We want to build a large coordinate measuring machine of the gantry kind, with the workpiece lying under a bridge. Our customers check big castings, press tools and gearbox housings and now send them away for it. It must measure 2000 mm across, 3000 mm along and 1500 mm up, and take workpieces of up to 5000 kg. The probe head weighs 4 kg and mounts on four M5 screws on a 60 mm circle. Each axis should run at 300 mm/s and get there within half a second. It has to change styli by itself, at least four of them on 69 mm plates. Each machine must pass ISO 10360 acceptance in a measuring room that drifts by a degree or two, with forklifts outside the door.

The room gives us 3.4 x 4.5 m of floor and 5.2 m of clear height, and the machine may weigh 17 t at most. Our standard control cabinet stands beside it and supplies 48 V, 570 W continuous. Shop air comes at 6 to 10 bar through G1/4. Fixtures use M12 threads in the table. The riggers need M36 x 4 threads for lifting the whole machine, and four M30 x 3.5 auxiliary threads for steadying gear, 10 kN each. It must slow down when somebody steps up to the front, and the probe must not drop if power or air fails.

We expect to sell 30 a year. It's a premium product: accuracy comes before price, but don't waste money where nobody measures. Our own shop does machining, sheet work, welding, printing, moulding and coating, and we have regular suppliers for castings, forgings, profiles, stone, composites, motion parts and electronics.

## Design

**What the brief comes down to**

Half a second to 300 mm/s is 0.6 m/s²; I design for 0.8. The table load is 49 kN. The small errors come from bending, temperature and floor vibration, so measuring parts must be stiff and must not be forced out of shape by their guides.

**Design decisions**

1. **The bridge moves and the workpiece stands still.** A moving table 3740 mm long with 3000 mm of travel needs 6.7 m of floor, against 4.5 m allowed, and a 5 t workpiece alone would need 3000 N at 0.6 m/s². The moving bridge, with carriage, ram and probe, weighs 430 kg.

2. **A granite base on air springs.** Three bonded blocks (table, left guideway, wall with rail) weigh 9.49 + 1.53 + 2.88 = 13.9 t. Loaded, the machine weighs 20.1 t, or 197 kN. With the workpiece in the middle, each of the two springs on the wall's side takes about 56 kN of its 68 kN. Three valves level the four springs, since three points fix a plane.

3. **One side guides, the other only carries.** Between the two tracks, 2.72 m apart, an aluminium beam outgrows granite by about 46 microns per degree. Guides on both sides would fight over that with air films of 10 microns. So the right foot wraps round a 200 x 120 mm rail, and the left leg just stands on two pads.

4. **The rail is raised to 1470 mm.** The beam's centre is then 1035 mm above the rail, not 1855 mm as it would be with a rail at table height. That cuts the lever that rocks the bridge. The right leg becomes a short 200 x 300 x 10 steel tube; the left is 100 x 200 x 6.

5. **An extruded aluminium beam, 150 x 250 x 2650 mm.** It weighs about 93 kg. Solid granite of that size weighs about 300 kg and would raise the moving mass by half. With I of about 1.05 x 10⁸ mm⁴, the 115 kg carriage bends it at most 1128 N x 2650³ / (48 x 69,000 x I) = 0.06 mm. This repeats, so the error map can remove it.

6. **Thirty porous air bearings on ball studs.** The studs set the guide's place or the spring's height, and let each pad align itself. Disc springs on one side of each opposed set keep the preload nearly constant as parts warm. Starting at 0.8 m/s² with the carriage at the far left, carriage, beam and left leg twist the foot with about 490 Nm. Over pads 500 mm apart that is 980 N, below the 1250 N preload.

7. **A hollow 90 mm square ram, 2000 mm long.** Its two pad levels lie 380 mm apart. Fully down it hangs 1590 mm below the lower level, and its tip bends about 0.06 mm at 0.8 m/s². Readings are therefore taken at steady speed.

8. **Toothed belts drive all axes.** A ball screw with a 28 mm core over 3.4 m, fixed at one end and supported at the other, whirls at about 460 rpm; even a 32 mm lead needs 563 rpm. A thicker screw would run, but any bend in it steers the bridge. Each motor has an 8 : 1 belt reducer. Thin steel leaves join belt and moving part, stiff along the belt and soft across it. Scales read the moving parts directly, so belt stretch stays out of the reading.

| Axis | Needed at 0.8 m/s² | Rated force |
|---|---|---|
| Y | 430 kg: 345 N | 1.3 Nm x 8 x 0.92 / 25.5 mm = 376 N |
| X | 115 kg: 92 N | 0.28 Nm x 8 x 0.92 / 19.9 mm = 104 N |
| Z, balanced | 26 kg: 21 N | 104 N |

9. **An air cylinder carries the ram.** Ram and probe weigh 252 N, more than the Z motor's rated 104 N. A 32 mm bore with a 10 mm rod has 726 mm², so it lifts 290 N at 4 bar. Its rod hangs on a wire rope and so hardly steers the ram. A spring-applied 2 Nm brake holds 2 x 8 / 0.0199 = 804 N. It closes without power, or when balance pressure falls under 2.3 bar. With the air gone, only the Z belts tie the ram to that brake; if one tore, 26 kg would fall on whoever reaches under it. So the cylinder's head has a spring-applied lock for 350 N, which grips the rod unless the cylinder's own air holds it open. That takes 3 bar, and carrying the ram takes 252 / 726 = 0.35 MPa, or 3.5 bar. The lock lies inside the ram, so the tower needs no more height for it.

10. **Stops.** Braking at 0.8 m/s² takes 56 mm. Shock absorbers with 40 mm of stroke lie beyond the X and Y ranges. On Y one takes 19 J of motion plus 520 N x 0.04 m = 21 J of drive, of its 100 J. A laser scanner under the front edge tells the cabinet to slow the axes.

**Cables and air**

Energy chains bend at 125 mm beside the wall and 110 mm behind the beam; a free loop in the tower feeds the ram. Three junction boards keep motor and encoder leads short. Bearings, balance cylinder and floor springs have separate air lines, so shutting off the bearings doesn't drop the ram.

**How the pieces are made at 30 a year**

- Granite: sawn, lapped and bushed by a stone works.
- Drive foot and carriage: sand-cast A356, stress-relieved, then milled. Both need draft and root radii.
- Beam and ram: own 6063 extrusions, ground on their tracks.
- Legs: welded steel, stress-relieved before the joint faces are milled.
- Closing plates: 6061 tooling plate, laser-cut, located by one dowel hole and one slot.
- Covers: folded 1.5 mm aluminium, with foam linings in legs and beam against draughts.
- Drive housings and clamps: milled. Shafts, spacers and inserts: turned.
- Bought: pads, springs, motors, pulleys, belts, scales, cylinder, valves and controls.

**Order of assembly and service**

1. Set out the floor springs; bond and bolt the granite; lower it.
2. Fit scanner, service box, trays, Y drive and stops.
3. Set the foot on the rail and fit its top and side pads, close it from below, fit the two pads there and clamp the belt.
4. Bolt on the right leg, the beam and then the left leg. Fit the X drive.
5. Put the carriage on from the front with its ram, then close it behind.
6. Raise the tower; hang up the balance cylinder's rod; fit the Z drive and its belt.
7. Lay leads and fit covers, stylus rack, console and fixture plate.
8. Map the errors and run acceptance.

The X belt is tensioned through a hole in the left end plate, the Z belt from above with the ram in place.

**Check against the brief**

The model that follows has neither the longer Y travel and base nor the higher bridge asked for under the weak spots. The full measuring length must be in it before release; the bridge's height waits for the buyer's answer.

| Target | Verdict |
|---|---|
| 2000 x 3000 x 1500 mm | Missed as measuring room, though met as travel: the rack takes at least 115 mm of length, and a probe head over 126 mm takes height |
| 5000 kg workpiece | Met with its weight near the table's middle: 56 of 68 kN on the worst spring; each 100 mm nearer the wall adds 1.5 kN |
| 4 kg probe, M5 on 60 mm | Met: four M5 at 30 mm radius; its weight is in the 252 N, of the cylinder's 290 N |
| 300 mm/s within 0.5 s | Met: 0.38 s at 0.8 m/s²; the 0.6 m/s² asked for takes 258 of Y's rated 376 N, which leaves 118 N for drag and the motor's inertia |
| Four styli on 69 mm plates | Places met: five ports; the change itself is to be tested |
| ISO 10360, room drift, vibration | To be tested, against error limits that the buyer has still to name |
| Floor 3.4 x 4.5 m | Met as drawn: 3.07 x 4.00 m, with bridge overrun; the longer base must keep within the 0.5 m left |
| Height 5.2 m | Met as drawn: 4.55 m; a higher bridge must keep within the 0.65 m left |
| 17 t | Met as drawn: 15.1 t; the longer base makes it at least 15.5 t |
| 48 V, 570 W continuous | Not shown: the motors' rated 530 W and 48 W at 24 V make 578 W. At 300 mm/s the rated forces take only 584 N x 0.3 m/s / 0.92 = 190 W; the losses on top are to be worked out and tested, and the buyer asked whether the cabinet gives 24 V |
| Air 6 to 10 bar, G1/4 | Met: regulated to 5.5 bar |
| M12 fixture threads | Met: 148, of which 88 lie under the removable fixture plate |
| M36 x 4 lifting | Met with a spreader frame that loads all four: about 42 kN on each of the two by the wall, with 8 t rings |
| M30 x 3.5, 10 kN | Threads and bond met, at 0.8 MPa; the 20 mm of stone between the wall's two inserts and the ledge's edge is still to be worked out |
| Slows for people in front | To be tested |
| Probe must not drop | Met while the Z belts hold: brake 804 N against 252 N. With a belt torn and the air gone, the rod lock's 350 N are to be tested |
| Price | Not costed |

**Weak spots, all still open**

- The Y belt, at 1230 N/mm, gives 430 kg a natural frequency of 8.5 Hz. The bridge needs time to settle; how long must be measured before release.
- At Y's peak thrust of 520 N the twist on the foot reaches about 1480 N per pad pair, above the preload. The controller must therefore limit normal moves to 0.8 m/s². A run into the shock absorber, at 540 N, gives about 1540 N: either the pads are shown to stay clear of the stone, or the flank springs must be stronger.
- The busiest rail pad is estimated at 3950 N of its 4240 N at peak thrust, still to be tested. If it takes more, it needs a larger pad.
- The beam is longer than our 2000 mm hard-anodising bath, so its tracks have a softer 25 micron coat. Its wear when pads touch down without air is to be tested.
- The rack's ports stand in the last 115 mm of the Y travel on the right. Y travel and base must grow by that plus room for the probe head, which costs at least 0.43 t of granite. Still to be worked out are the head's width, the longer belt, ducts and energy chain, and the new places of floor springs and lifting threads.
- A probe head longer than 126 mm reaches the fixture plate before the ram reaches its lower end. How long is the buyer's, with its stylus? The bridge must rise by any excess.
- With the air gone and a Z belt torn, the ram hangs on the rod lock alone. Its hold is to be tested.

design.py (build123d, millimetres) builds the pieces and their assembly, and ends with product, the parts list, where each made piece names the folder of its shop programs. Its other words: bodies: what moves as one, the first standing still; joins: how the copies of a body hold; joints: a tree, each at 0 in the pose drawn; stops: copies that meet at the end of a range; couples: gears, screws, belts and cables; cables: drawn only; order: each copy with the way it comes from, and how far; show: about six seconds of the product at work; carries: the load of its use; yearly: how many are made in a year; spec: the ratings, loads, sizes and flows of such a product; drives: what moves each axis; tools: tool points with their payload. Part 1 of 5:

FILE: design.py
"""Moving-bridge coordinate measuring machine, 2000 x 3000 x 1500 mm, on air bearings and belt drives."""

import math
from collections import defaultdict
from contextlib import contextmanager
from dataclasses import dataclass, replace
from itertools import product as combinations

from build123d import *


RIGHT, BACK, UP = Vector(1, 0, 0), Vector(0, 1, 0), Vector(0, 0, 1)
LEFT, FRONT, DOWN = -RIGHT, -BACK, -UP
CUT, KEEP = Mode.SUBTRACT, Mode.INTERSECT

# ---------------------------------------------------------------- sizes
# Travels, from the place in which the machine stands
Y_RANGE, X_RANGE, Z_RANGE = (-2980, 20), (-410, 1590), (-845, 655)

# Granite
LENGTH, SLAB_Z, TABLE_Z = 3740, 255, 650
GUIDEWAY_W, TRACK_W, ARRIS = 345, 150, 2
WALL_IN, WALL_OUT, STEP_X, STEP_Z, LEDGE_Z = 2495, 2700, 2775, 1175, 1350
BEVEL_W, BEVEL_H = 95, 105
RAIL_X, RAIL_W, RAIL_H = 2785, 200, 120
RAIL_Z = LEDGE_Z + RAIL_H
GRID_X, GRID_Y, GRID_PITCH, GRID_COLUMNS, GRID_ROWS = 500, 170, 200, 10, 15
INSERTS = {12: (22, 40), 30: (60, 70), 36: (100, 200)}  # thread: diameter and length of its insert
INSERT_GROOVES, LIFTING_THREAD, STONE_GROOVE = (0.4, 0.7), (36, 4, 72), (6, 20)  # shares of the length; size, pitch, depth; depth, width
GLUE_GAP = 0.05
FIXTURE_W, FIXTURE_L, FIXTURE_T, FIXTURE_PITCH, FIXTURE_D = 1500, 2200, 24, 100, 10
FIXTURE_R, FIXTURE_EDGE = 15, 0.5  # its corners; the chamfer round both faces and at each hole's mouth
GUARD_T, TOP_GUARD, LOW_GUARD, GUARD_L, LOW_GUARD_OVER = 10, 85, 55, 2010, 40
TRAY_W, TRAY_Z, TRAY_RIM, TRAY_BACK, TRAY_T, TRAY_R = 250, 892, 37, 60, 3, 6
FRONT_TRAY_L, REAR_TRAY_L = 2000, 1500
DAMPER_D, FLOOR_PLATE_T = 420, 20
FLOOR_PLATE, VALVE_X = DAMPER_D + 40, DAMPER_D / 2 + 60
DAMPER_H = SLAB_Z - FLOOR_PLATE_T
SCANNER_D, SCANNER_H, BRACKET_T = 106, 145, 4
SERVICE_W, SERVICE_H, SERVICE_D, SERVICE_T = 500, 300, 120, 8


@dataclass(frozen=True)
class PadSize:
    """A catalogue air bearing: its length runs toward the hose; a round one has no width; load is in N at 5 bar."""
    name: str
    length: float
    width: float
    t: float
    load: float


# Air bearings
FILM = 0.01
SMALL = PadSize("Small", 40, 0, 14, 250)
SINGLE = PadSize("Ram", 50, 0, 14, 390)  # on the ram's sides, and behind it alone against two sprung ones
MEDIUM = PadSize("Medium", 70, 100, 20, 1680)
TOP = PadSize("Top", 80, 100, 20, 1920)  # on top of the beam, under the carriage's weight
SOLE = PadSize("Leg", 90, 110, 20, 2370)  # the front one takes 1930 at Y's peak thrust, with the carriage at the left
BROAD = PadSize("Broad", 150, 90, 20, 3240)  # an inner one takes 2830 against the Y shock absorber
LARGE = PadSize("Large", 150, 0, 30, 4240)  # the front one takes 3950 at Y's peak thrust, with the carriage at the right
POCKET_D, POCKET_DEPTH, PORT_DROP = 20.3, 8, 5.5
BALL_SEAT_D, BALL_SEAT_T, BALL_SEAT_FLOOR = 20, 6, 1.5
DISC_D, DISC_BORE = 20, 10.2
DISC_SPRINGS = {"Flank spring": (1.1, 1.55, 1.28, 1250), "Hook spring": (1.1, 1.55, 1.39, 750),  # DIN 2093: thickness, free and fitted height, N
                "Carriage spring": (0.8, 1.35, 1.21, 300), "Ram spring": (0.5, 1.15, 1.02, 120)}
BALL_D, STUD_M, STUD_PITCH, STUD_L, LONG_STUD_L, SPOT_D = 10, 12, 1, 45, 80, 24
STUD_SLOT = 1.6, 2.5
FITTING_L, PORT_M, PORT_DEPTH = 14, 5, 4
MANIFOLD_L, MANIFOLD_W, MANIFOLD_T, MANIFOLD_SINK = 92, 30, 16, 5
PORTS = (-30, -18, -6, 6, 18, 30)


@dataclass(frozen=True)
class Drive:
    """The sizes of a belt drive and its idler. z runs along the shaft, from the middle of the long belt."""
    prefix: str
    pitch: float
    belt_w: float
    belt_t: float
    tooth: tuple  # width at the tip, height
    pulley_teeth: int
    pulley_d: float
    flange_d: float
    pinion_teeth: int
    wheel_teeth: int
    centres: float
    motor_shaft_d: float
    bearing: int
    collar_d: float
    key: tuple  # width, length, depth in the shaft
    housing_x: tuple
    housing_y: tuple
    housing_z: tuple
    step_x: float
    idler_bearing: int
    idler_gap: float
    sleeve: tuple  # diameter and length of its collar
    slide_x: tuple
    slide_w: float
    slide_t: float
    lug: tuple  # thickness, width
    clamp: tuple  # length, width, thickness

    def piece(self, name):
        return self.prefix + name.lower() if self.prefix else name

    @property
    def belt_back(self):
        return self.pulley_d / 2 + self.belt_t

    @property
    def pulley_w(self):
        return self.belt_w + 6

    @property
    def rise(self):
        return -self.housing_y[0]

    @property
    def top(self):
        return self.housing_z[1]

    @property
    def motor_face(self):
        return self.top - MOTOR_WALL

    @property
    def motor_flat(self):
        return self.motor_shaft_d / 2 - 0.5

    @property
    def wheel_z(self):
        return self.top + WHEEL_LIFT, self.top + WHEEL_LIFT + WHEEL_W

    @property
    def key_z(self):
        return 0, self.top + (WHEEL_LIFT + WHEEL_W) / 2

    @property
    def shaft_d(self):
        return BEARINGS[self.bearing][0]

    @property
    def bearing_z(self):
        """Where the two bearings begin."""
        return self.housing_z[0] + BEARING_SHOULDER, self.top - BEARINGS[self.bearing][2]

    @property
    def spacer_l(self):
        return self.bearing_z[1] - self.bearing_z[0] - BEARINGS[self.bearing][2]

    @property
    def cap_w(self):
        return BEARINGS[self.bearing][1] + 11

    @property
    def idler_half(self):
        return self.idler_gap / 2 + BEARINGS[self.idler_bearing][2]

    @property
    def slide_z(self):
        top = -self.idler_half - self.sleeve[1]
        return top - self.slide_t, top


# Belt drives
BEARINGS = {6000: (10, 26, 8, 15.1), 6003: (17, 35, 10, 22.8), 6202: (15, 35, 11, 21.4), 6204: (20, 47, 14, 28.6)}  # bore, outside, width, inner ring
# X and Z: belt 16 AT5, tensioned to 410 N a run; the nearer 6202 takes 1400 N
LIGHT = Drive("", pitch=5, belt_w=16, belt_t=1.5, tooth=(2.5, 1.2), pulley_teeth=25, pulley_d=38.6, flange_d=46,
              pinion_teeth=15, wheel_teeth=120, centres=99, motor_shaft_d=8, bearing=6202, collar_d=20, key=(5, 14, 3),
              housing_x=(-130, 42), housing_y=(-65, 31), housing_z=(14, 66), step_x=-56,
              idler_bearing=6000, idler_gap=0, sleeve=(14, 4), slide_x=(-26, 74), slide_w=28, slide_t=8, lug=(12, 30), clamp=(45, 36, 8))
# Y: belt 50 AT10, tensioned to 550 N a run and 1230 N/mm stiff or more; the nearer 6204 takes 2300 N
HEAVY = Drive("Y ", pitch=10, belt_w=50, belt_t=2, tooth=(5, 2.5), pulley_teeth=16, pulley_d=49.1, flange_d=56,
              pinion_teeth=20, wheel_teeth=160, centres=129, motor_shaft_d=10, bearing=6204, collar_d=26, key=(6, 18, 3.5),
              housing_x=(-160, 52), housing_y=(-82, 36), housing_z=(31, 90), step_x=-70,
              idler_bearing=6003, idler_gap=30, sleeve=(22, 5), slide_x=(-36, 84), slide_w=36, slide_t=12, lug=(14, 38), clamp=(70, 78, 12))
DRIVE_OF = {"Y": HEAVY, "X": LIGHT, "Z": LIGHT}
SHORT_PITCH, SHORT_PITCH_LINE, SHORT_BELT_W, SHORT_BELT_T, WHEEL_LIFT, WHEEL_W = 3, 0.38, 15, 1.2, 6, 18  # the reducers' belts are GT3
BEARING_SHOULDER, SPACER_PLAY, CAP_T, WASHER_D, WASHER_T = 3, 0.5, 2, 28, 3
MOTOR_WALL, MOTOR_PILOT, MOTOR_PLAY, HUB_WALL, HUB_L, SET_SCREW_M, SET_SCREW_L = 8, 25, 1.5, 5, 9, 4, 5
MOTORS = {"Y": (90, 205), "X": (63, 150), "Z": (63, 185)}  # diameter and length
BRAKE_LEAD = 35  # the Z brake's terminals, from the motor's rear
SLIDE_PLAY, Z_SLIDE_X, Z_SLIDE_HOLE, Z_LUG_GAP = 5, (-14, 137), 14, 6
LINK_T, LINK_END, Y_LINK_END, GAP_FLANK, GAP_ROOM = 2, 80, 100, 30, 0.1
DUCT_W, DUCT_H, DUCT_FLANGE, DUCT_SLOT, DUCT_L = 126, 88, 28, 6, 1585
BUFFER_L = 20  # a buffer is as thick as it is long
SHOCK_M, SHOCK_PITCH, SHOCK_STROKE, SHOCK_CAP, SHOCK_L, SHOCK_NUT, BUFFER_Z = 25, 1.5, 40, 8, 160, (32, 10), 48
STOP_X, STOP_W, STOP_H, STOP_FLANGE = (-80, -55, -15), 40, 70, 20  # from where the shock absorber is first touched
SCALE_W, SCALE_T, HEAD_L, HEAD_W, HEAD_Z, HEAD_REACH = 12, 2, 40, 28, (3, 17), 64
CHAIN_D, CHAIN_RISE, CLIP_RISE = 36, 30, 8
BOARD_L, BOARD_W, BOARD_T, BOARD_LIFT = 140, 80, 1.6, 8
SOCKETS = {"power in": (FRONT, -44), "signal in": (FRONT, 17), "power out": (BACK, -49), "motor": (BACK, -30), "encoder": (BACK, -13), "signal out": (BACK, 28),
           "aux 1": (LEFT, 17), "head 1": (LEFT, -7), "aux 2": (RIGHT, 17), "head 2": (RIGHT, -7)}  # the board's edge, and the place along it

# Drive foot: from the middle of the rail's top
FOOT_Y, FOOT_L, FOOT_TOP, FOOT_ROOF, CHEEK_IN, CHEEK_OUT = 3350, 640, 58, 34, 124, 153
INNER_CHEEK_Z, OUTER_CHEEK_Z, HOOK_T, HOOK_X, HOOK_L = -105, -146, 20, (-7, 149), 480
HOOK_Z = OUTER_CHEEK_Z - HOOK_T
ARM_T, ARM_W, ARM_FOOT, Y_BELT_Z, Y_PAD_Y = 50, 60, 58, 1045, 250
DRAFT, ROOT_R, WALL_R = 1.0, 6, 3
SLOPE = math.tan(math.radians(DRAFT))
SKIRT_X, SKIRT_L, SKIRT_TOP, SKIRT_IN_Z, SKIRT_OUT_Z = (-215, 195), 680, 45, -114, -190
CAP_X, CAP_L, CAP_TOP = (-208, 175), 660, 104.5

# Legs and beam
SHEET, SEAM, FOAM_T = 1.5, 0.5, 10
BRUSHED_R = 0.3  # the cut edges of covers, guards and trays are brushed round to this in the flat; they are drawn square
BEND_R, LID_R, COVER_R = 2, 3, 6  # inside radii: hood, folded boxes, long covers
BEAM_X, BEAM_Y, BEAM_Z, BEAM_L, BEAM_D, BEAM_H = 110, 3220, 2380, 2650, 150, 250
BEAM_TRACK, BEAM_RECESS, REAR_TRACK_Z, REAR_STEP, STRIP_T = 75, 6, 135, 10, 4
BEAM_WALL, BEAM_WEB, BEAM_HOLLOW = 10, 6, (95, 125)
COLUMN_X, COLUMN_W, COLUMN_D, COLUMN_WALL, PLATE_T, END_PLATE_T = 2765, 200, 300, 10, 20, 15
COLUMN_H = BEAM_Z - RAIL_Z - FOOT_TOP
FLANGE_W, FLANGE_D, SEAT_X, SEAT_D, WELD_STOCK = 220, 390, (-125, 95), 324, 5
LEG_X, LEG_Y, LEG_W, LEG_D, LEG_WALL, LEG_TOP, SOLE_Z, SOLE_W, SOLE_L, LEG_PAD_X = 45, 3328, 100, 200, 6, 1690, 26, 118, 310, 19
RIGHT_COVER_X, RIGHT_COVER_Y, RIGHT_COVER_Z, CROWN, CROWN_R = (-153, 151.5), (-232, 276.5), (50, 1227), 16, 900
LEFT_COVER_X, LEFT_COVER_Y, LEFT_COVER_Z, LEFT_WRAP = (-65, 81.5), (-168, 171.5), (8, 2125), 30
BEAM_COVER_X, BEAM_COVER_Y, BEAM_COVER_Z, BEAM_LIP, BEAM_BROW, BEAM_HEM = (17, 2501), (-20, 276.5), (-91.5, 380), 36, 35, 32
TRAY_SLOT, TRAY_SLOT_X, TRAY_SLOT_Y = (36, 8), range(180, 2400, 240), 4
KNOB_D, KNOB_NECK, KNOB_L, KNOB_HEAD = 80, 62, 68, 22

# Carriage: from the ram's axis, level with the beam's underside
RAM_X, RAM_Y, RAM_W, RAM_L, RAM_WALL, RAM_PORT = 775, 3065, 90, 2000, 7, 33
ADAPTER_Z, ADAPTER_H, RAM_CAP_T, EAR_T, SPIGOT_D, SPIGOT_H = 1645, 45, 30, 20, 75.8, 3
TRACK_Y = BEAM_Y - RAM_Y
WEB_Y, WING, ARM_END, ARM_ROOT, TOP_ARM_Z, LOW_ARM_Z = (100, 128), 165, 335, 28, 290, -38
TUNNEL_X, TUNNEL_END, TUNNEL_Z, REAR_PLATE_W, X_PAD_X = (65, 93), -65, (-90, 440), 320, 120
Z_PAD_Z, Z_PAD_PAIR, Z_BELT_X, BUFFER_Y = (10, 390), 23, -40, -62
NUT_FLAT_X, NUT_FLAT_END, NUT_FLAT_W, NUT_FLAT_R = 88.5, 13, 26, 12
TOWER_PLATE_T, TOWER_PLATE_W, TOWER_SLOT, POST_L = 15, 210, 63, 1560
POST_Z = TUNNEL_Z[1] + TOWER_PLATE_T
CROWN_Z = POST_Z + POST_L
CYLINDER_D, CYLINDER_BORE, CYLINDER_L, ROD_LOCK_L, CYLINDER_M, CYLINDER_PITCH, ROD_D, PISTON_Z = 38, 32, 1670, 70, 24, 1.5, 10, 330
PISTON_H, FEED_D, FEED_RISE, VENT_D, CAP_VENT = 30, 3, 2, 7, (0, 28)  # the feed hole lies just above the piston
ROD_HOLE, ROD_HEAD, ROD_HEAD_Z, ROD_PORT_Z, ROPE_D, HANGER_LIFT, HANGER_T = 22, 16, (20, 48), 31, 2, 120, 6  # from the tower head's underside
HANGER_Z = TOWER_PLATE_T + HANGER_LIFT
FLARE, HOOD_Y, HOOD_Z, HOOD_W, HOOD_ARCH = 4, (-125, 391.5), (-101.5, 370), 310, (128, 262)
COLLAR_W, COLLAR_Y, COLLAR_Z = 240, 195, (555, 512)
TOWER_W, TOWER_Y, TOWER_Z, TOWER_SEAM = 218, (-116.5, 184.5), (436, 2171.5), 30
FASCIA_W, FASCIA_Z, FASCIA_T, RIBBED_W, RIBBED_T, GROOVES, GROOVE_W, GROOVE_DEPTH = 254, (-62, 312), 28, 156, 22, 7, 6, 3
FASCIA_R, FASCIA_BEVEL, FASCIA_BEVEL_ANGLE, DOT_D, DOT_DEPTH, DOT_X, DOT_Z = 4, 9, 30, 7, 3, 95, range(-10, 120, 42)
LAMP_Z, LAMP_H, LAMP_OVER, LAMP_SEAT = 205, 60, 14, 16

# Stylus rack of 40 series profile, slot 8; console
PROFILE, PROFILE_WALL, SLOT_W, SLOT_LIP, SLOT_ROOM, SLOT_DEPTH, CORE_D = 40, 6, 8, 4, 19, 12, 6.8
RACK_X, RACK_Y, RACK_FOOT_Y, RACK_FOOT_L, RACK_POST_L, RACK_RAIL_L = (1425, 2250), 3180, 2900, 350, 522, 980
RACK_RAILS = ((1358, 1192), (1402, 1036))  # left end and height
STYLUS_PORT_L, STYLUS_FORK, STYLUS_SEAT = 150, 56, (110, 70, 4)  # a seat: distance from the rail, diameter, depth; for a 69 mm stylus plate
NEEDLE_PORT_L, NEEDLE_FORK, NEEDLE_SEAT = 90, 17, (55, 22, 3)
CONSOLE_W, CONSOLE_D, CONSOLE_Z, CONSOLE_FLOOR_T = 305, 230, (18, 88.5), 2

# Screws: pitch, clearance hole, head diameter, key
METRIC = {3: (0.5, 3.4, 5.5, 2.5), 4: (0.7, 4.5, 7, 3), 5: (0.8, 5.5, 8.5, 4), 6: (1, 6.6, 10, 5), 8: (1.25, 9, 13, 6),
          10: (1.5, 11, 16, 8), 12: (1.75, 13.5, 18, 10), 20: (2.5, 22, 30, 17)}
BUTTON = {3: (5.7, 1.65, 2), 4: (7.6, 2.2, 2.5), 5: (9.5, 2.75, 3), 6: (10.5, 3.3, 4), 8: (14, 4.4, 5)}  # head diameter, height, key
COUNTERSUNK, COUNTERSINK_D = {12: (26.88, 8)}, 28  # head diameter and key, ISO 10642
SPACER_STUD, DOWEL_D, DOWEL_L, LEAD_IN = 7, 8, 24, 0.5
DOWEL_PRESS, DOWEL_SLIP = 7.98, 8.02
DOWEL_FLOAT, BUSH_FLOAT = 1, 1  # how far a pair's second dowel, and a bush of the wall, may lie each way along its slot
DRILL_POINT = 1 / math.tan(math.radians(59))


# ---------------------------------------------------------------- frames and screw patterns
def pm(a):
    return -a, a


def middle(span):
    return (span[0] + span[1]) / 2


def grid(x, y, z):
    """All points that the given values, or lists of values, make."""
    return [Vector(p) for p in combinations(*(v if isinstance(v, (tuple, list, range)) else (v,) for v in (x, y, z)))]


def frame(origin, z=UP, x=None):
    return Plane(origin=origin, x_dir=x, z_dir=z).location


def point(place, p=(0, 0, 0)):
    return (place * Pos(Vector(p))).position


def turned(place, way):
    return point(place, way) - place.position


def within(parent, child):
    return parent.inverse() * child


@dataclass(frozen=True)
class Screws:
    """Screws of one joint. The points lie on the tapped piece; way leads to the heads, over a spacer of length stand and through grip."""
    m: float
    length: float
    grip: float
    way: Vector
    points: list
    button: bool = False
    stand: float = 0

    def at(self, place):
        return replace(self, way=turned(place, self.way), points=[point(place, p) for p in self.points])

    def frames(self, height=0):
        return [frame(p + self.way * height, self.way) for p in self.points]

    @property
    def depth(self):
        return (SPACER_STUD if self.stand else self.length - self.grip) + 2 * METRIC[self.m][0]


def cover_screws(stand, way, points):
    return Screws(5, 8, SHEET, way, points, button=True, stand=stand)


@dataclass(frozen=True)
class Pad:
    """An air bearing: its frame stands on the guide, with x toward the hose; the lock nut sits at height nut. One that opposes others has a spring."""
    size: PadSize
    place: Location
    nut: float
    spring: str = None

    @property
    def port(self):
        return point(self.place, (self.size.length / 2 + FITTING_L, 0, self.size.t - PORT_DROP))


FOOT = Pos(RAIL_X, FOOT_Y, RAIL_Z)
COLUMN = Pos(COLUMN_X, BEAM_Y + BEAM_D / 2, RAIL_Z + FOOT_TOP)
LEG = Pos(LEG_X, LEG_Y, TABLE_Z)
BEAM = Pos(BEAM_X, BEAM_Y, BEAM_Z)
CARRIAGE = Pos(RAM_X, RAM_Y, BEAM_Z)
RAM = Pos(RAM_X, RAM_Y, ADAPTER_Z)
RAM_CAP = RAM * Pos(0, 0, ADAPTER_H + RAM_L)
TOWER_HEAD = CARRIAGE * Pos(0, 0, CROWN_Z)
SERVICE = frame((2150, LENGTH, 460), BACK, LEFT)
SCANNER = Pos(1372, 100, SLAB_Z)
CONSOLE = Pos(440, 3585, TABLE_Z)
FIXTURE = Pos(1400, 1570, TABLE_Z)
DAMPERS = [frame(p, UP, RIGHT if p.X < 1000 else LEFT) for p in grid((600, 2250), (950, 2790), FLOOR_PLATE_T)]
LIFTING_SPOTS = grid(560, (830, 2910), TABLE_Z) + grid(2295, (970, 2770), TABLE_Z)
TRACK_SPOTS, LEDGE_SPOTS = grid(185, (740, 3000), TABLE_Z), grid(2640, (740, 2940), LEDGE_Z)
CLAMPING_SPOTS = [p for p in grid([GRID_X + GRID_PITCH * k for k in range(GRID_COLUMNS)], [GRID_Y + GRID_PITCH * k for k in range(GRID_ROWS)], TABLE_Z)
                  if all((p - q).length > 80 for q in LIFTING_SPOTS)]

# Air bearings, in the frames of foot, left leg and carriage
FOOT_PADS = [pad for s, inward in ((-1, BACK), (1, FRONT)) for pad in (
    Pad(LARGE, frame((0, s * Y_PAD_Y, 0), UP, inward), FOOT_TOP),
    Pad(BROAD, frame((-RAIL_W / 2, s * Y_PAD_Y, -RAIL_H / 2), LEFT, inward), 49),
    Pad(BROAD, frame((RAIL_W / 2, s * Y_PAD_Y, -RAIL_H / 2), RIGHT, inward), 49, "Flank spring"))]
HOOK_PADS = [Pad(MEDIUM, frame((45, s * 200, -RAIL_H), DOWN, inward), -HOOK_Z - RAIL_H, "Hook spring") for s, inward in ((-1, BACK), (1, FRONT))]
LEG_PADS = [Pad(SOLE, frame((LEG_PAD_X, s * 118, 0), UP, inward), SOLE_Z + PLATE_T) for s, inward in ((-1, BACK), (1, FRONT))]
X_PADS = [pad for x, inward in ((-X_PAD_X, RIGHT), (X_PAD_X, LEFT)) for pad in (
    Pad(TOP, frame((x, TRACK_Y + 42, BEAM_H), UP, BACK), 51),
    Pad(MEDIUM, frame((x, TRACK_Y, BEAM_H - BEAM_TRACK / 2), FRONT, DOWN), TRACK_Y - WEB_Y[0], "Carriage spring"),
    Pad(MEDIUM, frame((x, TRACK_Y, BEAM_TRACK / 2), FRONT, UP), TRACK_Y - WEB_Y[0]),
    Pad(MEDIUM, frame((x, TRACK_Y + 52, 0), DOWN, inward), 49, "Carriage spring"))]
REAR_PADS = [Pad(MEDIUM, frame((x, TRACK_Y + BEAM_D, 185), BACK, UP), ARM_END + PLATE_T - TRACK_Y - BEAM_D) for x in pm(X_PAD_X)]
Z_SIDE_PADS = [Pad(SINGLE, frame((s * RAM_W / 2, 0, z), RIGHT * s, inward), NUT_FLAT_X - RAM_W / 2, spring)
               for z, inward in zip(Z_PAD_Z, (UP, DOWN)) for s, spring in ((-1, "Ram spring"), (1, None))]
Z_REAR_PADS = [Pad(size, frame((x, RAM_W / 2, z), BACK, inward), WEB_Y[1] - RAM_W / 2)
               for size, x, z, inward in ((SMALL, -Z_PAD_PAIR, Z_PAD_Z[0], UP), (SMALL, Z_PAD_PAIR, Z_PAD_Z[0], UP), (SINGLE, 0, Z_PAD_Z[1], DOWN))]
Z_FRONT_PADS = [Pad(SMALL, frame((x, -RAM_W / 2, z), FRONT, inward), PLATE_T - TUNNEL_END - RAM_W / 2, "Ram spring")
                for x, z, inward in ((0, Z_PAD_Z[0], UP), (-Z_PAD_PAIR, Z_PAD_Z[1], DOWN), (Z_PAD_PAIR, Z_PAD_Z[1], DOWN))]

# The three drives, in the machine's frame
IDLER_FACE = LIGHT.slide_z[0]
Y_BELT_X, X_BELT_Y, Z_BELT_Y = WALL_OUT + HEAVY.rise, BEAM_Y + BEAM_D - REAR_STEP - IDLER_FACE, WEB_Y[0] + IDLER_FACE
DRIVES = {"Y": frame((Y_BELT_X, 3550, Y_BELT_Z), UP, FRONT),
          "X": frame((2735, X_BELT_Y, BEAM_Z + LIGHT.rise), BACK, LEFT),
          "Z": TOWER_HEAD * frame((Z_BELT_X, Z_BELT_Y, TOWER_PLATE_T + LIGHT.rise), BACK, LEFT)}
IDLERS = {"Y": frame((Y_BELT_X, 190, Y_BELT_Z), UP, BACK),
          "X": frame((175, X_BELT_Y, BEAM_Z + LIGHT.rise), BACK, RIGHT),
          "Z": CARRIAGE * frame((Z_BELT_X, Z_BELT_Y, 230), FRONT, UP)}
LINKS = {"Y": frame((Y_BELT_X + HEAVY.belt_back, FOOT_Y, Y_BELT_Z), RIGHT, BACK),
         "X": frame((RAM_X + 66, X_BELT_Y, BEAM_Z + LIGHT.rise + LIGHT.belt_back), UP, LEFT),
         "Z": RAM_CAP * frame((Z_BELT_X + LIGHT.belt_back, Z_BELT_Y, RAM_CAP_T - EAR_T / 2 - 66), RIGHT, UP)}
HEADS = {"Y": frame((STEP_X, FOOT_Y - 100, RAIL_Z + HOOK_Z - HEAD_REACH), RIGHT, BACK),
         "X": CARRIAGE * Pos(0, ARM_END - HEAD_REACH, BEAM_H),
         "Z": CARRIAGE * frame((RAM_W / 2, WEB_Y[0] - HEAD_REACH, 250), RIGHT, DOWN)}
RANGES = {"Y": Y_RANGE, "X": X_RANGE, "Z": Z_RANGE}
Y_STOPS = [frame((STEP_X, FOOT_Y + end + s * ARM_W / 2, 1198), RIGHT, FRONT * s) for s, end in zip(pm(1), Y_RANGE)]
X_STOPS = [frame((RAM_X + end + s * REAR_PLATE_W / 2, X_BELT_Y + IDLER_FACE, BEAM_Z + 112), BACK, LEFT * s) for s, end in zip(pm(1), X_RANGE)]
MANIFOLDS = {"Y": FOOT * frame((0, 0, FOOT_ROOF), DOWN, RIGHT),
             "X": CARRIAGE * frame((0, WEB_Y[1], 120), BACK, UP),
             "Z": CARRIAGE * frame((0, TUNNEL_END, 200), BACK, RIGHT)}
BOARDS = {"base": SERVICE * Pos(-140, 15, SERVICE_T),
          "bridge": COLUMN * frame((0, COLUMN_D / 2, 450), BACK, LEFT),
          "carriage": CARRIAGE * frame((0, TUNNEL_END - PLATE_T, 290), FRONT, RIGHT)}
ARM_X = Y_BELT_X + HEAVY.belt_back + LINK_T - RAIL_X
Y_CHAIN_X, X_CHAIN_Y = RAIL_X + ARM_X + ARM_T + CHAIN_RISE, RAM_Y + ARM_END + PLATE_T + CHAIN_RISE
CHAIN_ENDS = {"tray": frame((Y_CHAIN_X, 1900, TRAY_Z + TRAY_T), UP, BACK),
              "arm": frame((Y_CHAIN_X - CHAIN_RISE, FOOT_Y, 1175), RIGHT, BACK),
              "beam": Pos(1400, X_CHAIN_Y, BEAM_Z + BEAM_COVER_Z[0] + SHEET),
              "carriage": CARRIAGE * frame((-20, ARM_END + PLATE_T, 160), BACK, RIGHT)}

# Screw patterns of the units, each in its unit's frame
BOTH = LIGHT, HEAVY
DRIVE_FEET = {d: Screws(m, length, d.housing_y[1] + d.rise, BACK, grid(xs, -d.rise, d.housing_z[0] + 15))
              for d, m, length, xs in ((LIGHT, 8, 110, (-40, 30)), (HEAVY, 10, 140, (-52, 38)))}
MOTOR_SCREWS = {d: Screws(5, 16, MOTOR_WALL, UP, grid(pm(14), pm(14), d.motor_face), button=True) for d in BOTH}  # from the motor's axis
SET_SCREW = {d: frame((-d.motor_flat - SET_SCREW_L, 0, d.wheel_z[0] - SET_SCREW_M), LEFT) for d in BOTH}
CAP_SCREWS = {d: Screws(4, 10, CAP_T, UP, grid(pm(d.cap_w / 2 - 6), pm(d.cap_w / 2 - 6), d.top), button=True) for d in BOTH}
SHAFT_SCREWS = {d: [Screws(6, 16, WASHER_T + 1, way, grid(0, 0, z), button=True) for way, z in ((DOWN, 1 - d.pulley_w / 2), (UP, d.wheel_z[1] - 1))] for d in BOTH}
SLIDE_FEET = {d: Screws(m, length, d.slide_t, UP, grid(xs, 0, d.slide_z[0])) for d, m, length, xs in ((LIGHT, 6, 16, (36, 58)), (HEAVY, 8, 25, (42, 66)))}
AXLE_SCREW = {d: Screws(m, length, -2 * d.slide_z[1], UP, grid(0, 0, d.slide_z[1]), button=d is LIGHT) for d, m, length in ((LIGHT, 6, 30), (HEAVY, 10, 70))}
TENSION_SCREW = {d: Screws(m, length, grip, LEFT, grid(d.slide_x[0], 0, middle(d.slide_z))) for d, m, length, grip in ((LIGHT, 4, 30, 20), (HEAVY, 6, 40, 25))}
LUG_X = {d: d.slide_x[0] - TENSION_SCREW[d].grip + d.lug[0] / 2 for d in BOTH}
LUG_FEET = {d: Screws(m, length, d.slide_t, UP, grid(LUG_X[d], pm(y), d.slide_z[0])) for d, m, length, y in ((LIGHT, 4, 16, 9), (HEAVY, 6, 25, 12))}
Z_SLIDE_SCREWS = Screws(6, 40, WEB_Y[1] - WEB_Y[0] + WASHER_T, DOWN, grid((95, 125), 0, IDLER_FACE))
Z_LUG_X = Z_SLIDE_X[1] + Z_LUG_GAP + LIGHT.lug[0] / 2
Z_LUG_FEET = LUG_FEET[LIGHT].at(Pos(Z_LUG_X - LUG_X[LIGHT], 0, 0))
Z_TENSION_SCREW = Screws(4, 25, 25 - LIGHT.lug[0] - Z_LUG_GAP, RIGHT, grid(Z_LUG_X + LIGHT.lug[0] / 2, 0, middle(LIGHT.slide_z)))
CLAMP_SCREWS = {d: Screws(m, length, LINK_T, UP, grid(pm(2.5 * d.pitch), pm(y), 0)) for d, m, length, y in ((LIGHT, 4, 10, 13.5), (HEAVY, 5, 12, 33))}
LINK_SCREWS = {LIGHT: Screws(4, 12, LINK_T, DOWN, grid(66, pm(12.5), LINK_T)), HEAVY: Screws(5, 12, LINK_T, DOWN, grid(pm(18), (70, 90), LINK_T))}
STOP_FEET = Screws(8, 35, STOP_FLANGE, UP, grid((-25, -43), 0, 0))
SHOCK = frame((0, 0, BUFFER_Z), RIGHT, BACK)
HEAD_FEET = Screws(4, 90, HEAD_REACH + HEAD_W / 2, FRONT, grid(pm(12), HEAD_REACH, middle(HEAD_Z)))
PORT_THREAD = Screws(PORT_M, PORT_DEPTH, 0, UP, grid(0, 0, 0))
MANIFOLD_FEET = Screws(4, 20, MANIFOLD_T - MANIFOLD_SINK, UP, [Vector(s * 40, s * 9, 0) for s in pm(1)])
BOARD_FEET = Screws(3, 6, BOARD_T, UP, grid(pm(BOARD_L / 2 - 5), pm(BOARD_W / 2 - 5), 0), button=True, stand=BOARD_LIFT)
CHAIN_SCREWS = {name: Screws(5, length, grip, DOWN, grid(0, pm(21), 0), button=length < 20).at(CHAIN_ENDS[name])
                for name, length, grip in (("tray", 16, TRAY_T), ("arm", 60, ARM_T), ("beam", 12, SHEET), ("carriage", 30, PLATE_T))}
DAMPER_FEET = Screws(12, 30, 14, UP, grid(pm(DAMPER_D / 2 - 20), pm(DAMPER_D / 2 - 20), 0))
VALVE_BRACKET_FEET = Screws(6, 16, BRACKET_T, UP, grid(VALVE_X + 35, pm(16), 0))
VALVE_SCREWS = Screws(5, 12, BRACKET_T, RIGHT, grid(VALVE_X, 0, (140, 180)))
SCANNER_FEET = Screws(8, 20, BRACKET_T, DOWN, grid(pm(28), 100, 0))
SCANNER_SCREWS = Screws(5, 12, BRACKET_T, BACK, grid(pm(28), SCANNER_D / 2, -110))
SERVICE_FEET = Screws(8, 20, SERVICE_T, UP, grid(pm(225), pm(125), 0))
SERVICE_COVER_SCREWS = cover_screws(SERVICE_D, UP, grid(pm(238), pm(136), SERVICE_T))
AIR_UNIT_SCREWS = Screws(5, 25, 18, UP, grid((40, 200), 70, SERVICE_T))
AIR_INLET, INLET_DEPTH, G_QUARTER = Vector(201, 20, 50), 12, (13.157, 1.337)
PLUG_Y, PLUG_D = -105, 44
PLUG_SCREWS = Screws(5, 16, 9, UP, grid((-200, -100), PLUG_Y, SERVICE_T))
REGULATOR_SCREWS = Screws(4, 40, 30, UP, grid(-60, (-62, -28), TOWER_PLATE_T))
GAUGE_PORT, SWITCH_W, SWITCH_L, SWITCH_LEAD = frame((-75, -45, ROD_PORT_Z), LEFT, UP), 20, 28, 20  # on the regulator
HANGER_SCREWS = Screws(5, 16, HANGER_T, UP, grid(pm(18), 0, TOWER_PLATE_T), stand=HANGER_LIFT)
FIXTURE_SCREWS = Screws(12, 45, FIXTURE_T - (COUNTERSINK_D - COUNTERSUNK[12][0]) / 2, UP, grid(pm(700), (-1000, 0, 1000), 0))  # into the table's inserts

# Screw patterns of the base, in the machine's frame
WALL_BOLTS = Screws(20, 220, 175, RIGHT, grid(WALL_IN, range(270, LENGTH, 640), 450))
TRAY_SCREWS = [Screws(6, 16, TRAY_T, RIGHT, grid(WALL_OUT, ys, TRAY_Z + 45), button=True) for ys in (range(400, 2000, 500), range(2150, 3500, 600))]
IDLER_ANGLE, IDLER_ANGLE_Y = (120, 80, 10), (120, 285)
IDLER_ANGLE_SCREWS = Screws(8, 25, IDLER_ANGLE[2], RIGHT, grid(WALL_OUT, (140, 265), Y_BELT_Z + 5))
DRIVE_GUARD, DRIVE_GUARD_Y, DRIVE_GUARD_Z = frame((WALL_OUT, 0, 0), RIGHT, BACK), (3460, 3745), (998, STEP_Z - 2)
DRIVE_GUARD_SCREWS = cover_screws(165, RIGHT, [Vector(WALL_OUT, 3478, 1110), Vector(WALL_OUT, 3610, 1035)])
IDLER_GUARD_SCREWS = cover_screws(90, UP, grid(WALL_OUT + 35, (165, 240), Y_BELT_Z + HEAVY.slide_z[0]))
DUCTS = [Pos(WALL_OUT, DRIVE_GUARD_Y[0] - k * (DUCT_L + SEAM), Y_BELT_Z) for k in (2, 1)]
COVER_SCREWS, ROOF_SCREWS = (Screws(5, 8, SHEET, RIGHT, grid(0, range(140, DUCT_L, 650), z), button=True) for z in pm(DUCT_H / 2 + 16))
SADDLES = [frame(p, DOWN, BACK) for p in grid(1470, range(300, LENGTH, 830), SLAB_Z)]  # hold the scanner's lead under the table
SADDLE_SCREW = Screws(5, 12, 3, UP, grid(0, 22, 0), button=True)
RACK_FEET = Screws(12, 30, PROFILE_WALL, UP, grid(RACK_X, (2960, 3110), TABLE_Z))

# In the foot's frame
HOOK_SCREWS = Screws(10, 40, HOOK_T, DOWN, grid(138, (-210, -70, 70, 210), OUTER_CHEEK_Z))
HOOK_DOWELS = grid(138, pm(140), OUTER_CHEEK_Z)
ARM_SCREWS = Screws(8, 35, HOOK_T, UP, grid(ARM_X + ARM_T / 2, pm(17), HOOK_Z))
FOOT_CAP_SCREWS = cover_screws(45, UP, grid(pm(110), pm(295), FOOT_TOP))
FOOT_HOSE_HOLES = [Vector(-18, -60, FOOT_TOP), Vector(-18, 60, FOOT_TOP), Vector(6, -90, FOOT_TOP)]
FOOT_INLET = Vector(CHEEK_OUT, 120, 16)

# In the frames of the right leg, the left leg and the beam
COLUMN_SCREWS = Screws(12, 40, PLATE_T, UP, grid((-90, -30, 70), pm(176), 0))
COLUMN_DOWELS = [Vector(-60, -176, 0), Vector(35, 176, 0)]
SEAT_HOLE, COLUMN_HOLE = Vector(60, -95, COLUMN_H), Vector(-60, COLUMN_D / 2, 700)
RIGHT_FRONT_SCREWS = cover_screws(50, RIGHT, grid(COLUMN_W / 2, pm(100), (150, 760)))
RIGHT_REAR_SCREWS = cover_screws(125, BACK, grid(pm(70), COLUMN_D / 2, (200, 640)))
LEFT_FRONT_SCREWS = cover_screws(30, RIGHT, grid(LEG_W / 2, pm(70), (130, 800, 1470)))
LEFT_REAR_SCREWS = cover_screws(70, BACK, grid(pm(25), LEG_D / 2, (130, 1600)))
KNOB_SCREW = Screws(8, 20, SHEET, RIGHT, grid(LEFT_COVER_X[0], 72, 1678), button=True)
BEAM_PORTS = [(25, 25), (115, 25), (25, 225), (125, 225)]
BEAM_SCREWS = [Screws(12, 45, END_PLATE_T, way, [Vector(x, y, z) for y, z in BEAM_PORTS]) for x, way in ((0, LEFT), (BEAM_L, RIGHT))]
BEAM_DOWELS = [grid(x, (11, BEAM_D - 11), BEAM_H - 11) for x in (0, BEAM_L)]
SEAT_SCREWS = Screws(10, 35, PLATE_T, DOWN, grid(2540, (52, 90), 0))
BEAM_COVER_SCREWS = [cover_screws(90, DOWN, grid((40, 2470), (45, 95), 0)), cover_screws(125, BACK, grid((40, 2470), BEAM_D, (160, 210)))]
TRAY_HEM_SCREWS = Screws(5, 6, SHEET, BACK, grid(range(330, 2300, 620), BEAM_COVER_Y[1] - SHEET, BEAM_COVER_Z[0] + 20), button=True)
CLINCH = 6.4, 0.9, 8.7, 2  # diameter and length of shank and body

# In the carriage's frame
REAR_SCREWS = Screws(8, 40, PLATE_T, BACK, grid((-140, -50, 50, 140), ARM_END, (LOW_ARM_Z, TOP_ARM_Z)))
REAR_DOWELS = [Vector(0, ARM_END, z) for z in (LOW_ARM_Z, TOP_ARM_Z)]
FRONT_SCREWS = Screws(8, 40, PLATE_T, FRONT, grid(pm(middle(TUNNEL_X)), TUNNEL_END, (-60, 110, 250, 400)))
FRONT_DOWELS = [Vector(s * middle(TUNNEL_X), TUNNEL_END, 180 + s * 145) for s in pm(1)]
DOG_Z = LIGHT.rise + LIGHT.belt_back + LINK_T
DOG_SCREWS = Screws(6, 30, PLATE_T, BACK, grid(pm(12), ARM_END, DOG_Z + 18))
TOWER_SCREWS = Screws(8, 30, TOWER_PLATE_T, UP, grid(pm(middle(TUNNEL_X)), (-52, 60, 110), TUNNEL_Z[1]))
POST_X = TOWER_SLOT + PROFILE / 2
POST_FOOT_SCREWS = Screws(8, 25, 6, DOWN, grid(pm(POST_X), pm(PROFILE / 2), POST_Z))
POST_HEAD_SCREWS = Screws(8, 35, TOWER_PLATE_T, UP, grid(pm(POST_X), pm(PROFILE / 2), CROWN_Z))
TOWER_CAP_SCREWS = cover_screws(140, UP, [Vector(x, y, CROWN_Z + TOWER_PLATE_T) for x, y in ((-45, 25), (-10, -65), (-90, 70))])
TOWER_FRONT_SCREWS = cover_screws(30, FRONT, grid(pm(60), TUNNEL_END - PLATE_T, POST_Z - TOWER_PLATE_T / 2))
TOWER_REAR_SCREWS = [cover_screws(55, BACK, grid(pm(90), WEB_Y[1], z + TOWER_PLATE_T / 2)) for z in (TUNNEL_Z[1], CROWN_Z)]
HOOD_FLOOR_SCREWS = cover_screws(10, DOWN, grid(pm(60), TUNNEL_END - PLATE_T / 2, TUNNEL_Z[0]))
FASCIA_SCREWS = Screws(5, 20, SHEET + 10, FRONT, grid((-70, 0), TUNNEL_END - PLATE_T, LAMP_Z), stand=38)
HOOD_LID_SCREWS = cover_screws(35, BACK, grid(pm(100), ARM_END + PLATE_T, 285))
LAMP_HOLE, GROMMET_D, RISER_HOLE = (-100, LAMP_Z), 13, (56, 80)
RAM_SCREWS = grid(pm(RAM_PORT), pm(RAM_PORT), 0)
ADAPTER_SCREWS = Screws(6, 40, 25, DOWN, RAM_SCREWS).at(Pos(0, 0, ADAPTER_H))
RAM_CAP_SCREWS = Screws(6, 40, RAM_CAP_T - 7, UP, RAM_SCREWS)
PROBE_THREADS = Screws(5, 10, 0, DOWN, [Vector(30, 0, 0).rotate(Axis.Z, a) for a in range(0, 360, 90)])
PROBE_CABLE = (0, -28)
RISER_CLIP = frame((65, TUNNEL_END - PLATE_T, CROWN_Z + TOWER_PLATE_T / 2), FRONT, UP)
LOOP_CLIPS = [frame((-POST_X, -PROFILE, z), FRONT, UP) for z in (800, 1240)]
WEB_HOLE, WALL_HOLE = Vector(-58, WEB_Y[1], 150), Vector(TUNNEL_X[1], WEB_Y[0] - HEAD_REACH, 180)
ARM_HOLES = [Vector(x, y, TOP_ARM_Z + ARM_ROOT / 2) for x, y in ((55, 141), (-40, ARM_END - HEAD_REACH))]

# Rack ports: piece, rail, place along x
RACK_PORTS = [("Stylus port", 1, range(1850, 2300, 108)), ("Probe port", 0, (1972, 2162)), ("Needle port", 1, range(1421, 1520, 46)),
              ("Sensor block", 0, (1851,)), ("Sensor block", 1, (1706,))]
PORT_SCREW = Screws(6, 25, 15, FRONT, grid(0, 0, 0))
PORT_PINS, PIN_D = grid(pm(39), -42, 21), 8

# In the console's frame
CONSOLE_TOP = CONSOLE_Z[1] - SHEET
CONSOLE_POSTS = cover_screws(67, UP, grid(pm(135), pm(97), CONSOLE_Z[0] + CONSOLE_FLOOR_T))
JOYSTICKS, STOP_BUTTON, KEYPAD = grid((-113, 125), -25, CONSOLE_TOP), Vector(105, 60, CONSOLE_TOP), Vector(0, -20, CONSOLE_TOP)
CONSOLE_SOCKET = frame((50, SHEET - CONSOLE_D / 2, 48), FRONT, RIGHT)
PANEL_SCREWS = Screws(4, 8, SHEET, UP, grid(0, pm(24), 0), button=True)
KEYPAD_SCREWS = Screws(4, 8, SHEET, UP, grid(pm(70), pm(66), 0), button=True)
SOCKET_SCREWS = Screws(4, 8, SHEET, UP, grid(pm(44), 0, 0), button=True)


# ---------------------------------------------------------------- features
def block(x, y, z, mode=Mode.ADD):
    with Locations((middle(x), middle(y), middle(z))):
        Box(*(abs(b - a) for a, b in (x, y, z)), mode=mode)


def rounds(d, span, places=(Pos(),), mode=Mode.ADD):
    """Cylinders from span[0] to span[1] along the z of each place."""
    with Locations(*(p * Pos(0, 0, middle(span)) for p in places)):
        Cylinder(d / 2, abs(span[1] - span[0]), mode=mode)


def bores(d, depth, way, points):
    """Flat-ended holes into the face that looks along way."""
    rounds(d, (-depth, 0), [frame(p, way) for p in points], CUT)


def outline(points):
    return Face(Wire.make_polygon([Vector(p) for p in points]))


def rounded(face, radius, points=None):
    """The face with its corners, or those nearest to the points, rounded."""
    corners = face.vertices()
    return face.fillet_2d(radius, [corners.sort_by_distance(Vector(p))[0] for p in points] if points else corners)


def prism(face, axis, span, mode=Mode.ADD):
    """A section drawn in (y, z), (x, z) or (x, y), run along x, y or z over span."""
    plane, way = {"x": (Plane.YZ, RIGHT), "y": (Plane.XZ, BACK), "z": (Plane.XY, UP)}[axis]
    extrude(Pos(way * span[0]) * (plane * face), span[1] - span[0], dir=way, mode=mode)


def turning(profile):
    """The solid that a profile in (radius, z) makes about z."""
    return Solid.revolve(Plane.XZ * (profile if isinstance(profile, Face) else outline(profile)), 360, Axis.Z)


def drilled(d, depth, places):
    """Blind holes that end in the drill's point."""
    with Locations(*places):
        add(turning([(0, 0), (d / 2, 0), (d / 2, -depth), (0, -depth - d / 2 * DRILL_POINT)]), mode=CUT)


def tap_drill(m, pitch=None):
    return round(m - (pitch or METRIC[m][0]) + 0.01, 1)


def tapped(screws, through=None):
    """The threads of a pattern: right through a wall, or blind with the core hole running on."""
    rounds(screws.m, (-(through or screws.depth), 0), screws.frames(), CUT)
    if not through:
        drilled(tap_drill(screws.m), screws.depth + 2 * METRIC[screws.m][0], screws.frames())


def cleared(screws, sunk=0):
    """The clearance holes of a pattern, with counterbores of depth sunk."""
    top = screws.stand + screws.grip
    rounds(METRIC[screws.m][1], (screws.stand, top), screws.frames(), CUT)
    if sunk:
        rounds(METRIC[screws.m][2] + 2, (top, top + sunk), screws.frames(), CUT)


def slotted(screws):
    """Slots along a row of screws, whose bushes in the stone stand less exactly than cut holes."""
    along = screws.points[-1] - screws.points[0]
    for p in screws.points:
        extrude(frame(p, screws.way, along) * slot(pm(BUSH_FLOAT), 0, METRIC[screws.m][1]), screws.grip, dir=screws.way, mode=CUT)


def dowel_holes(points, way, through=None):
    if through:
        bores(DOWEL_SLIP, through, way, points)
    else:
        drilled(DOWEL_PRESS, DOWEL_L / 2 + 3, [frame(p, way) for p in points])


def dowel_slot(points, way):
    """The outline of the slot for a pair's second dowel; it points at the first."""
    first, second = points
    return frame(second, way, second - first) * slot(pm(DOWEL_FLOAT), 0, DOWEL_SLIP)


def hole_and_slot(points, way, through):
    """The first dowel places the plate; the second only keeps it from turning, so that their distance may scatter."""
    dowel_holes(points[:1], way, through)
    extrude(dowel_slot(points, way), through, dir=-way, mode=CUT)


def stud_holes(pads, spot_faced=False):
    for pad in pads:
        rounds(STUD_M, (pad.size.t, pad.nut + 1), [pad.place], CUT)
        if spot_faced:
            rounds(SPOT_D, (pad.nut, pad.nut + 8), [pad.place], CUT)


def folded(points, t=SHEET, r=BEND_R):
    """The section of a bent sheet: one face follows the points, the metal lies to their left. r: inside radius, or one for each bend."""
    line = [Vector(p) for p in points]
    normals = [(b - a).normalized().rotate(Axis.Z, 90) for a, b in zip(line, line[1:])]
    corners = list(zip(line[1:], normals, normals[1:]))
    other = [line[0] + normals[0] * t, *(p + (a + b) * (t / (1 + a.dot(b))) for p, a, b in corners), line[-1] + normals[-1] * t]
    face = outline(line + other[::-1])
    for (p, a, b), q, inside in zip(corners, other[1:], r if isinstance(r, tuple) else [r] * len(corners)):
        left_turn = a.cross(b).Z > 0
        face = rounded(rounded(face, inside + t * left_turn, [p]), inside + t * (not left_turn), [q])
    return face


def lid(x, y, top, hems):
    """A sheet with four edges folded down; hems: where the left, right, front and rear flange end."""
    inset = SHEET + LID_R
    prism(folded([(x[1], hems[1]), (x[1], top), (x[0], top), (x[0], hems[0])], r=LID_R), "y", (y[0] + inset, y[1] - inset))
    prism(folded([(y[1], hems[3]), (y[1], top), (y[0], top), (y[0], hems[2])], r=LID_R), "x", (x[0] + inset, x[1] - inset))


def toothed(teeth, d, depth, gap):
    """The outline of a timing pulley."""
    half = math.degrees(gap / d)
    shape = ((d / 2, -half), (d / 2 - depth, -0.6 * half), (d / 2 - depth, 0.6 * half), (d / 2, half))
    return outline([Vector(r, 0).rotate(Axis.Z, (k + 0.5) * 360 / teeth + a) for k in range(teeth) for r, a in shape])


def band(r0, r1, centres):
    """The face inside a belt round two wheels, at x = 0 and x = centres."""
    lean = (r0 - r1) / centres
    out = [Vector(lean, s * math.sqrt(1 - lean * lean)) for s in (1, -1)]
    a, b = [n * r0 for n in out], [Vector(centres, 0) + n * r1 for n in out]
    return Face(Wire([Edge.make_three_point_arc(a[0], (-r0, 0), a[1]), Edge.make_line(a[1], b[1]),
                      Edge.make_three_point_arc(b[1], (centres + r1, 0), b[0]), Edge.make_line(b[0], a[0])]))


def disc(d, at=(0, 0)):
    return Pos(*at) * Face(Wire.make_circle(d / 2))

def oblong(x, y, radius=0):
    face = outline([(x[0], y[0]), (x[1], y[0]), (x[1], y[1]), (x[0], y[1])])
    return rounded(face, radius) if radius else face


def slot(x, y, w):
    return Pos(x[0], y) * band(w / 2, w / 2, x[1] - x[0])


def hexagon(across):
    return outline([Vector(across / math.sqrt(3), 0).rotate(Axis.Z, a) for a in range(0, 360, 60)])


def less(face, *others):
    return face.cut(*others).faces()[0]


# ---------------------------------------------------------------- granite
# The three blocks come sawn, lapped and bushed from a stone works: no machine of a metal shop cuts them.
# Their bonded steel bushes are drawn as plain threads in the stone
TABLE_THREADS = [WALL_BOLTS, RACK_FEET, SCANNER_FEET.at(SCANNER), SERVICE_FEET.at(SERVICE), *(SADDLE_SCREW.at(saddle) for saddle in SADDLES)]
WALL_THREADS = [*TRAY_SCREWS, IDLER_ANGLE_SCREWS, DRIVE_GUARD_SCREWS, DRIVE_FEET[HEAVY].at(DRIVES["Y"]), *(STOP_FEET.at(stop) for stop in Y_STOPS),
                *(screws.at(duct) for duct in DUCTS for screws in (COVER_SCREWS, ROOF_SCREWS))]


def granite(section, arrises):
    face = outline(section)
    prism(face.chamfer_2d(ARRIS, ARRIS, [face.vertices().sort_by_distance(Vector(p))[0] for p in arrises]), "y", (0, LENGTH))


def insert_pockets(m, points):
    d, length = INSERTS[m]
    bores(d + 2 * GLUE_GAP, length, UP, points)


def make_granite_table():
    section = [(GUIDEWAY_W, SLAB_Z), (WALL_IN, SLAB_Z), (WALL_IN, TABLE_Z), (GUIDEWAY_W, TABLE_Z)]
    with BuildPart() as table:
        granite(section, [section[0], section[3]])
        insert_pockets(12, CLAMPING_SPOTS)
        insert_pockets(36, LIFTING_SPOTS)
        d, length = INSERTS[36]
        for share in INSERT_GROOVES:  # the resin fills these, and locks the lifting inserts into the stone
            rounds(d + 2 * STONE_GROOVE[0], pm(STONE_GROOVE[1] / 2), [Pos(p + DOWN * share * length) for p in LIFTING_SPOTS], CUT)
        for screws in TABLE_THREADS:
            tapped(screws)
    return table.part


def make_granite_guideway():
    section = [(0, SLAB_Z), (GUIDEWAY_W, SLAB_Z), (GUIDEWAY_W, TABLE_Z), (0, TABLE_Z)]
    with BuildPart() as guideway:
        granite(section, section)
        block((TRACK_W - 3, TRACK_W), (0, LENGTH), (TABLE_Z - 2, TABLE_Z), CUT)  # bounds the lapped track
        insert_pockets(30, TRACK_SPOTS)
    return guideway.part


def make_granite_wall():
    inner, outer = RAIL_X - RAIL_W / 2, RAIL_X + RAIL_W / 2
    section = [(WALL_IN, SLAB_Z), (WALL_OUT, SLAB_Z), (WALL_OUT, STEP_Z), (STEP_X, STEP_Z), (STEP_X, LEDGE_Z), (outer, LEDGE_Z), (outer, RAIL_Z),
               (inner, RAIL_Z), (inner, LEDGE_Z), (WALL_IN + BEVEL_W, LEDGE_Z), (WALL_IN, LEDGE_Z - BEVEL_H)]
    with BuildPart() as wall:
        granite(section, [section[k] for k in (1, 3, 5, 6, 7)])
        insert_pockets(30, LEDGE_SPOTS)
        cleared(WALL_BOLTS, sunk=WALL_OUT - WALL_IN - WALL_BOLTS.grip)
        for screws in [*WALL_THREADS, LOCK_THREAD]:
            tapped(screws)
    return wall.part


LOCK_THREAD = Screws(8, 16, 0, FRONT, grid(RAIL_X + 5, 0, RAIL_Z - RAIL_H / 2), button=True)  # a bush in the rail's front end, blanked by a screw


def threaded_insert(m, bore):
    """Bonded flush into the stone; the glue keys into two grooves."""
    d, length = INSERTS[m]
    with BuildPart() as insert:
        add(turning([(bore / 2, 0), (d / 2 - LEAD_IN, 0), (d / 2, -LEAD_IN), (d / 2, LEAD_IN - length), (d / 2 - LEAD_IN, -length), (bore / 2, -length)]))
        for z in (-share * length for share in INSERT_GROOVES):
            add(turning([(d / 2 - 1.5, z), (d / 2, z), (d / 2, z - 3), (d / 2 - 1.5, z - 3)]), mode=CUT)
    return insert.part


def make_clamping_insert():
    return threaded_insert(12, 12)


def make_auxiliary_insert():
    return threaded_insert(30, 30)


def make_lifting_insert():
    """For a swivel hoist ring of 8 t under a spreader frame; the stone round it holds four times the 74 kN of a two-point lift."""
    m, pitch, depth = LIFTING_THREAD
    with BuildPart() as insert:
        add(threaded_insert(m, tap_drill(m, pitch)))
        rounds(m, (-depth, 0), mode=CUT)
    return insert.part


# ---------------------------------------------------------------- on and under the base
def make_floor_plate():
    with BuildPart() as plate:
        prism(oblong((-FLOOR_PLATE / 2, VALVE_X + 60), pm(FLOOR_PLATE / 2), 20), "z", (-FLOOR_PLATE_T, 0))
        tapped(DAMPER_FEET, FLOOR_PLATE_T)
        tapped(VALVE_BRACKET_FEET, FLOOR_PLATE_T)
    return plate.part


def make_air_damper():
    """The two under the wall carry 56 kN each when the table is fully loaded."""
    r = DAMPER_D / 2
    with BuildPart() as damper:
        prism(oblong(pm(r + 5), pm(r + 5), 25), "z", (0, DAMPER_FEET.grip))
        add(turning([(0, 0), (r, 0), (r, 195), (r - 10, 205), (r - 25, 205), (r - 25, DAMPER_H), (0, DAMPER_H)]))
        rounds(12, (0, r + FITTING_L), [frame((0, 0, 60), RIGHT)])
        cleared(DAMPER_FEET)
    return damper.part


def make_valve_bracket():
    x = VALVE_X
    with BuildPart() as bracket:
        prism(folded([(x, 195), (x, 0), (x + 50, 0)], BRACKET_T, 5), "y", pm(28))
        cleared(VALVE_BRACKET_FEET)
        cleared(VALVE_SCREWS)
    return bracket.part


def make_levelling_valve():
    x = VALVE_X
    with BuildPart() as valve:
        block((x - 40, x), pm(20), (120, 200))
        rounds(10, (200, DAMPER_H), [Pos(x - 20, 0, 0)])  # feeler under the stone
        tapped(VALVE_SCREWS)
    return valve.part


def make_scanner_bracket():
    with BuildPart() as bracket:
        prism(folded([(125, 0), (SCANNER_D / 2, 0), (SCANNER_D / 2, -135)], BRACKET_T, 5), "x", pm(45))
        cleared(SCANNER_FEET)
        cleared(SCANNER_SCREWS)
    return bracket.part


def make_laser_scanner():
    r, bottom = SCANNER_D / 2, -SCANNER_H - 3
    with BuildPart() as scanner:
        prism(rounded(oblong(pm(r), pm(r)), r - 6, [(-r, -r), (r, -r)]), "z", (bottom, -52))
        fillet(scanner.faces().sort_by(Axis.Z)[0].edges(), 8)
        add(turning([(0, -52), (38, -52), (47, -8), (47, -3), (0, -3)]))  # optics hood
        block((-2, 16), (-r, 2 - r), (-84, -62), CUT)  # display
        tapped(SCANNER_SCREWS)
    return scanner.part


def tray(length):
    prism(folded([(0, TRAY_BACK), (0, 0), (TRAY_W, 0), (TRAY_W, TRAY_RIM)], TRAY_T, TRAY_R), "y", length)


TRAYS = [Pos(WALL_OUT, y, TRAY_Z) for y in (0, FRONT_TRAY_L)]


def make_front_tray():
    inset = TRAY_T + TRAY_R
    with BuildPart() as part:
        tray((inset, FRONT_TRAY_L - SEAM))
        prism(folded([(0, TRAY_RIM), (0, 0), (TRAY_RIM, 0)], TRAY_T, TRAY_R), "x", (inset, TRAY_W - inset))
        slotted(TRAY_SCREWS[0].at(TRAYS[0].inverse()))
        cleared(CHAIN_SCREWS["tray"].at(TRAYS[0].inverse()))
    return part.part


def make_rear_tray():
    with BuildPart() as part:
        tray((0, REAR_TRAY_L))
        slotted(TRAY_SCREWS[1].at(TRAYS[1].inverse()))
    return part.part


IDLER_SEAT = Pos(WALL_OUT, IDLER_ANGLE_Y[0], Y_BELT_Z + HEAVY.slide_z[0] - IDLER_ANGLE[2])
LEAF_X = round(HEAVY.rise + HEAVY.belt_back + LINK_T / 2, 1)  # from the wall


def make_idler_angle():
    w, h, t = IDLER_ANGLE
    with BuildPart() as angle:
        prism(outline([(0, 0), (w, 0), (w, t), (t, t), (t, h), (0, h)]), "y", (0, IDLER_ANGLE_Y[1] - IDLER_ANGLE_Y[0]))
        cleared(IDLER_ANGLE_SCREWS.at(IDLER_SEAT.inverse()))
        for screws in (SLIDE_FEET[HEAVY], LUG_FEET[HEAVY]):
            tapped(screws.at(within(IDLER_SEAT, IDLERS["Y"])), t)
        tapped(IDLER_GUARD_SCREWS.at(IDLER_SEAT.inverse()), t)
    return angle.part


def make_idler_guard():
    """Closes the Y idler in; its open rear end meets the belt's duct"""
    side, front, rear = DUCT_W + SHEET, -2 * SHEET, DUCTS[0].position.Y - SEAM - IDLER_ANGLE_Y[0]
    top, inset = IDLER_ANGLE[2] + IDLER_GUARD_SCREWS.stand + SHEET, SHEET + LID_R
    with BuildPart() as guard:
        prism(folded([(side, 0), (side, top), (1, top)], r=LID_R), "y", (front + inset, rear))
        prism(folded([(front + 20, top), (front, top), (front, 0)], r=LID_R), "x", (1, side - inset))
        cleared(IDLER_GUARD_SCREWS.at(IDLER_SEAT.inverse()))
    return guard.part
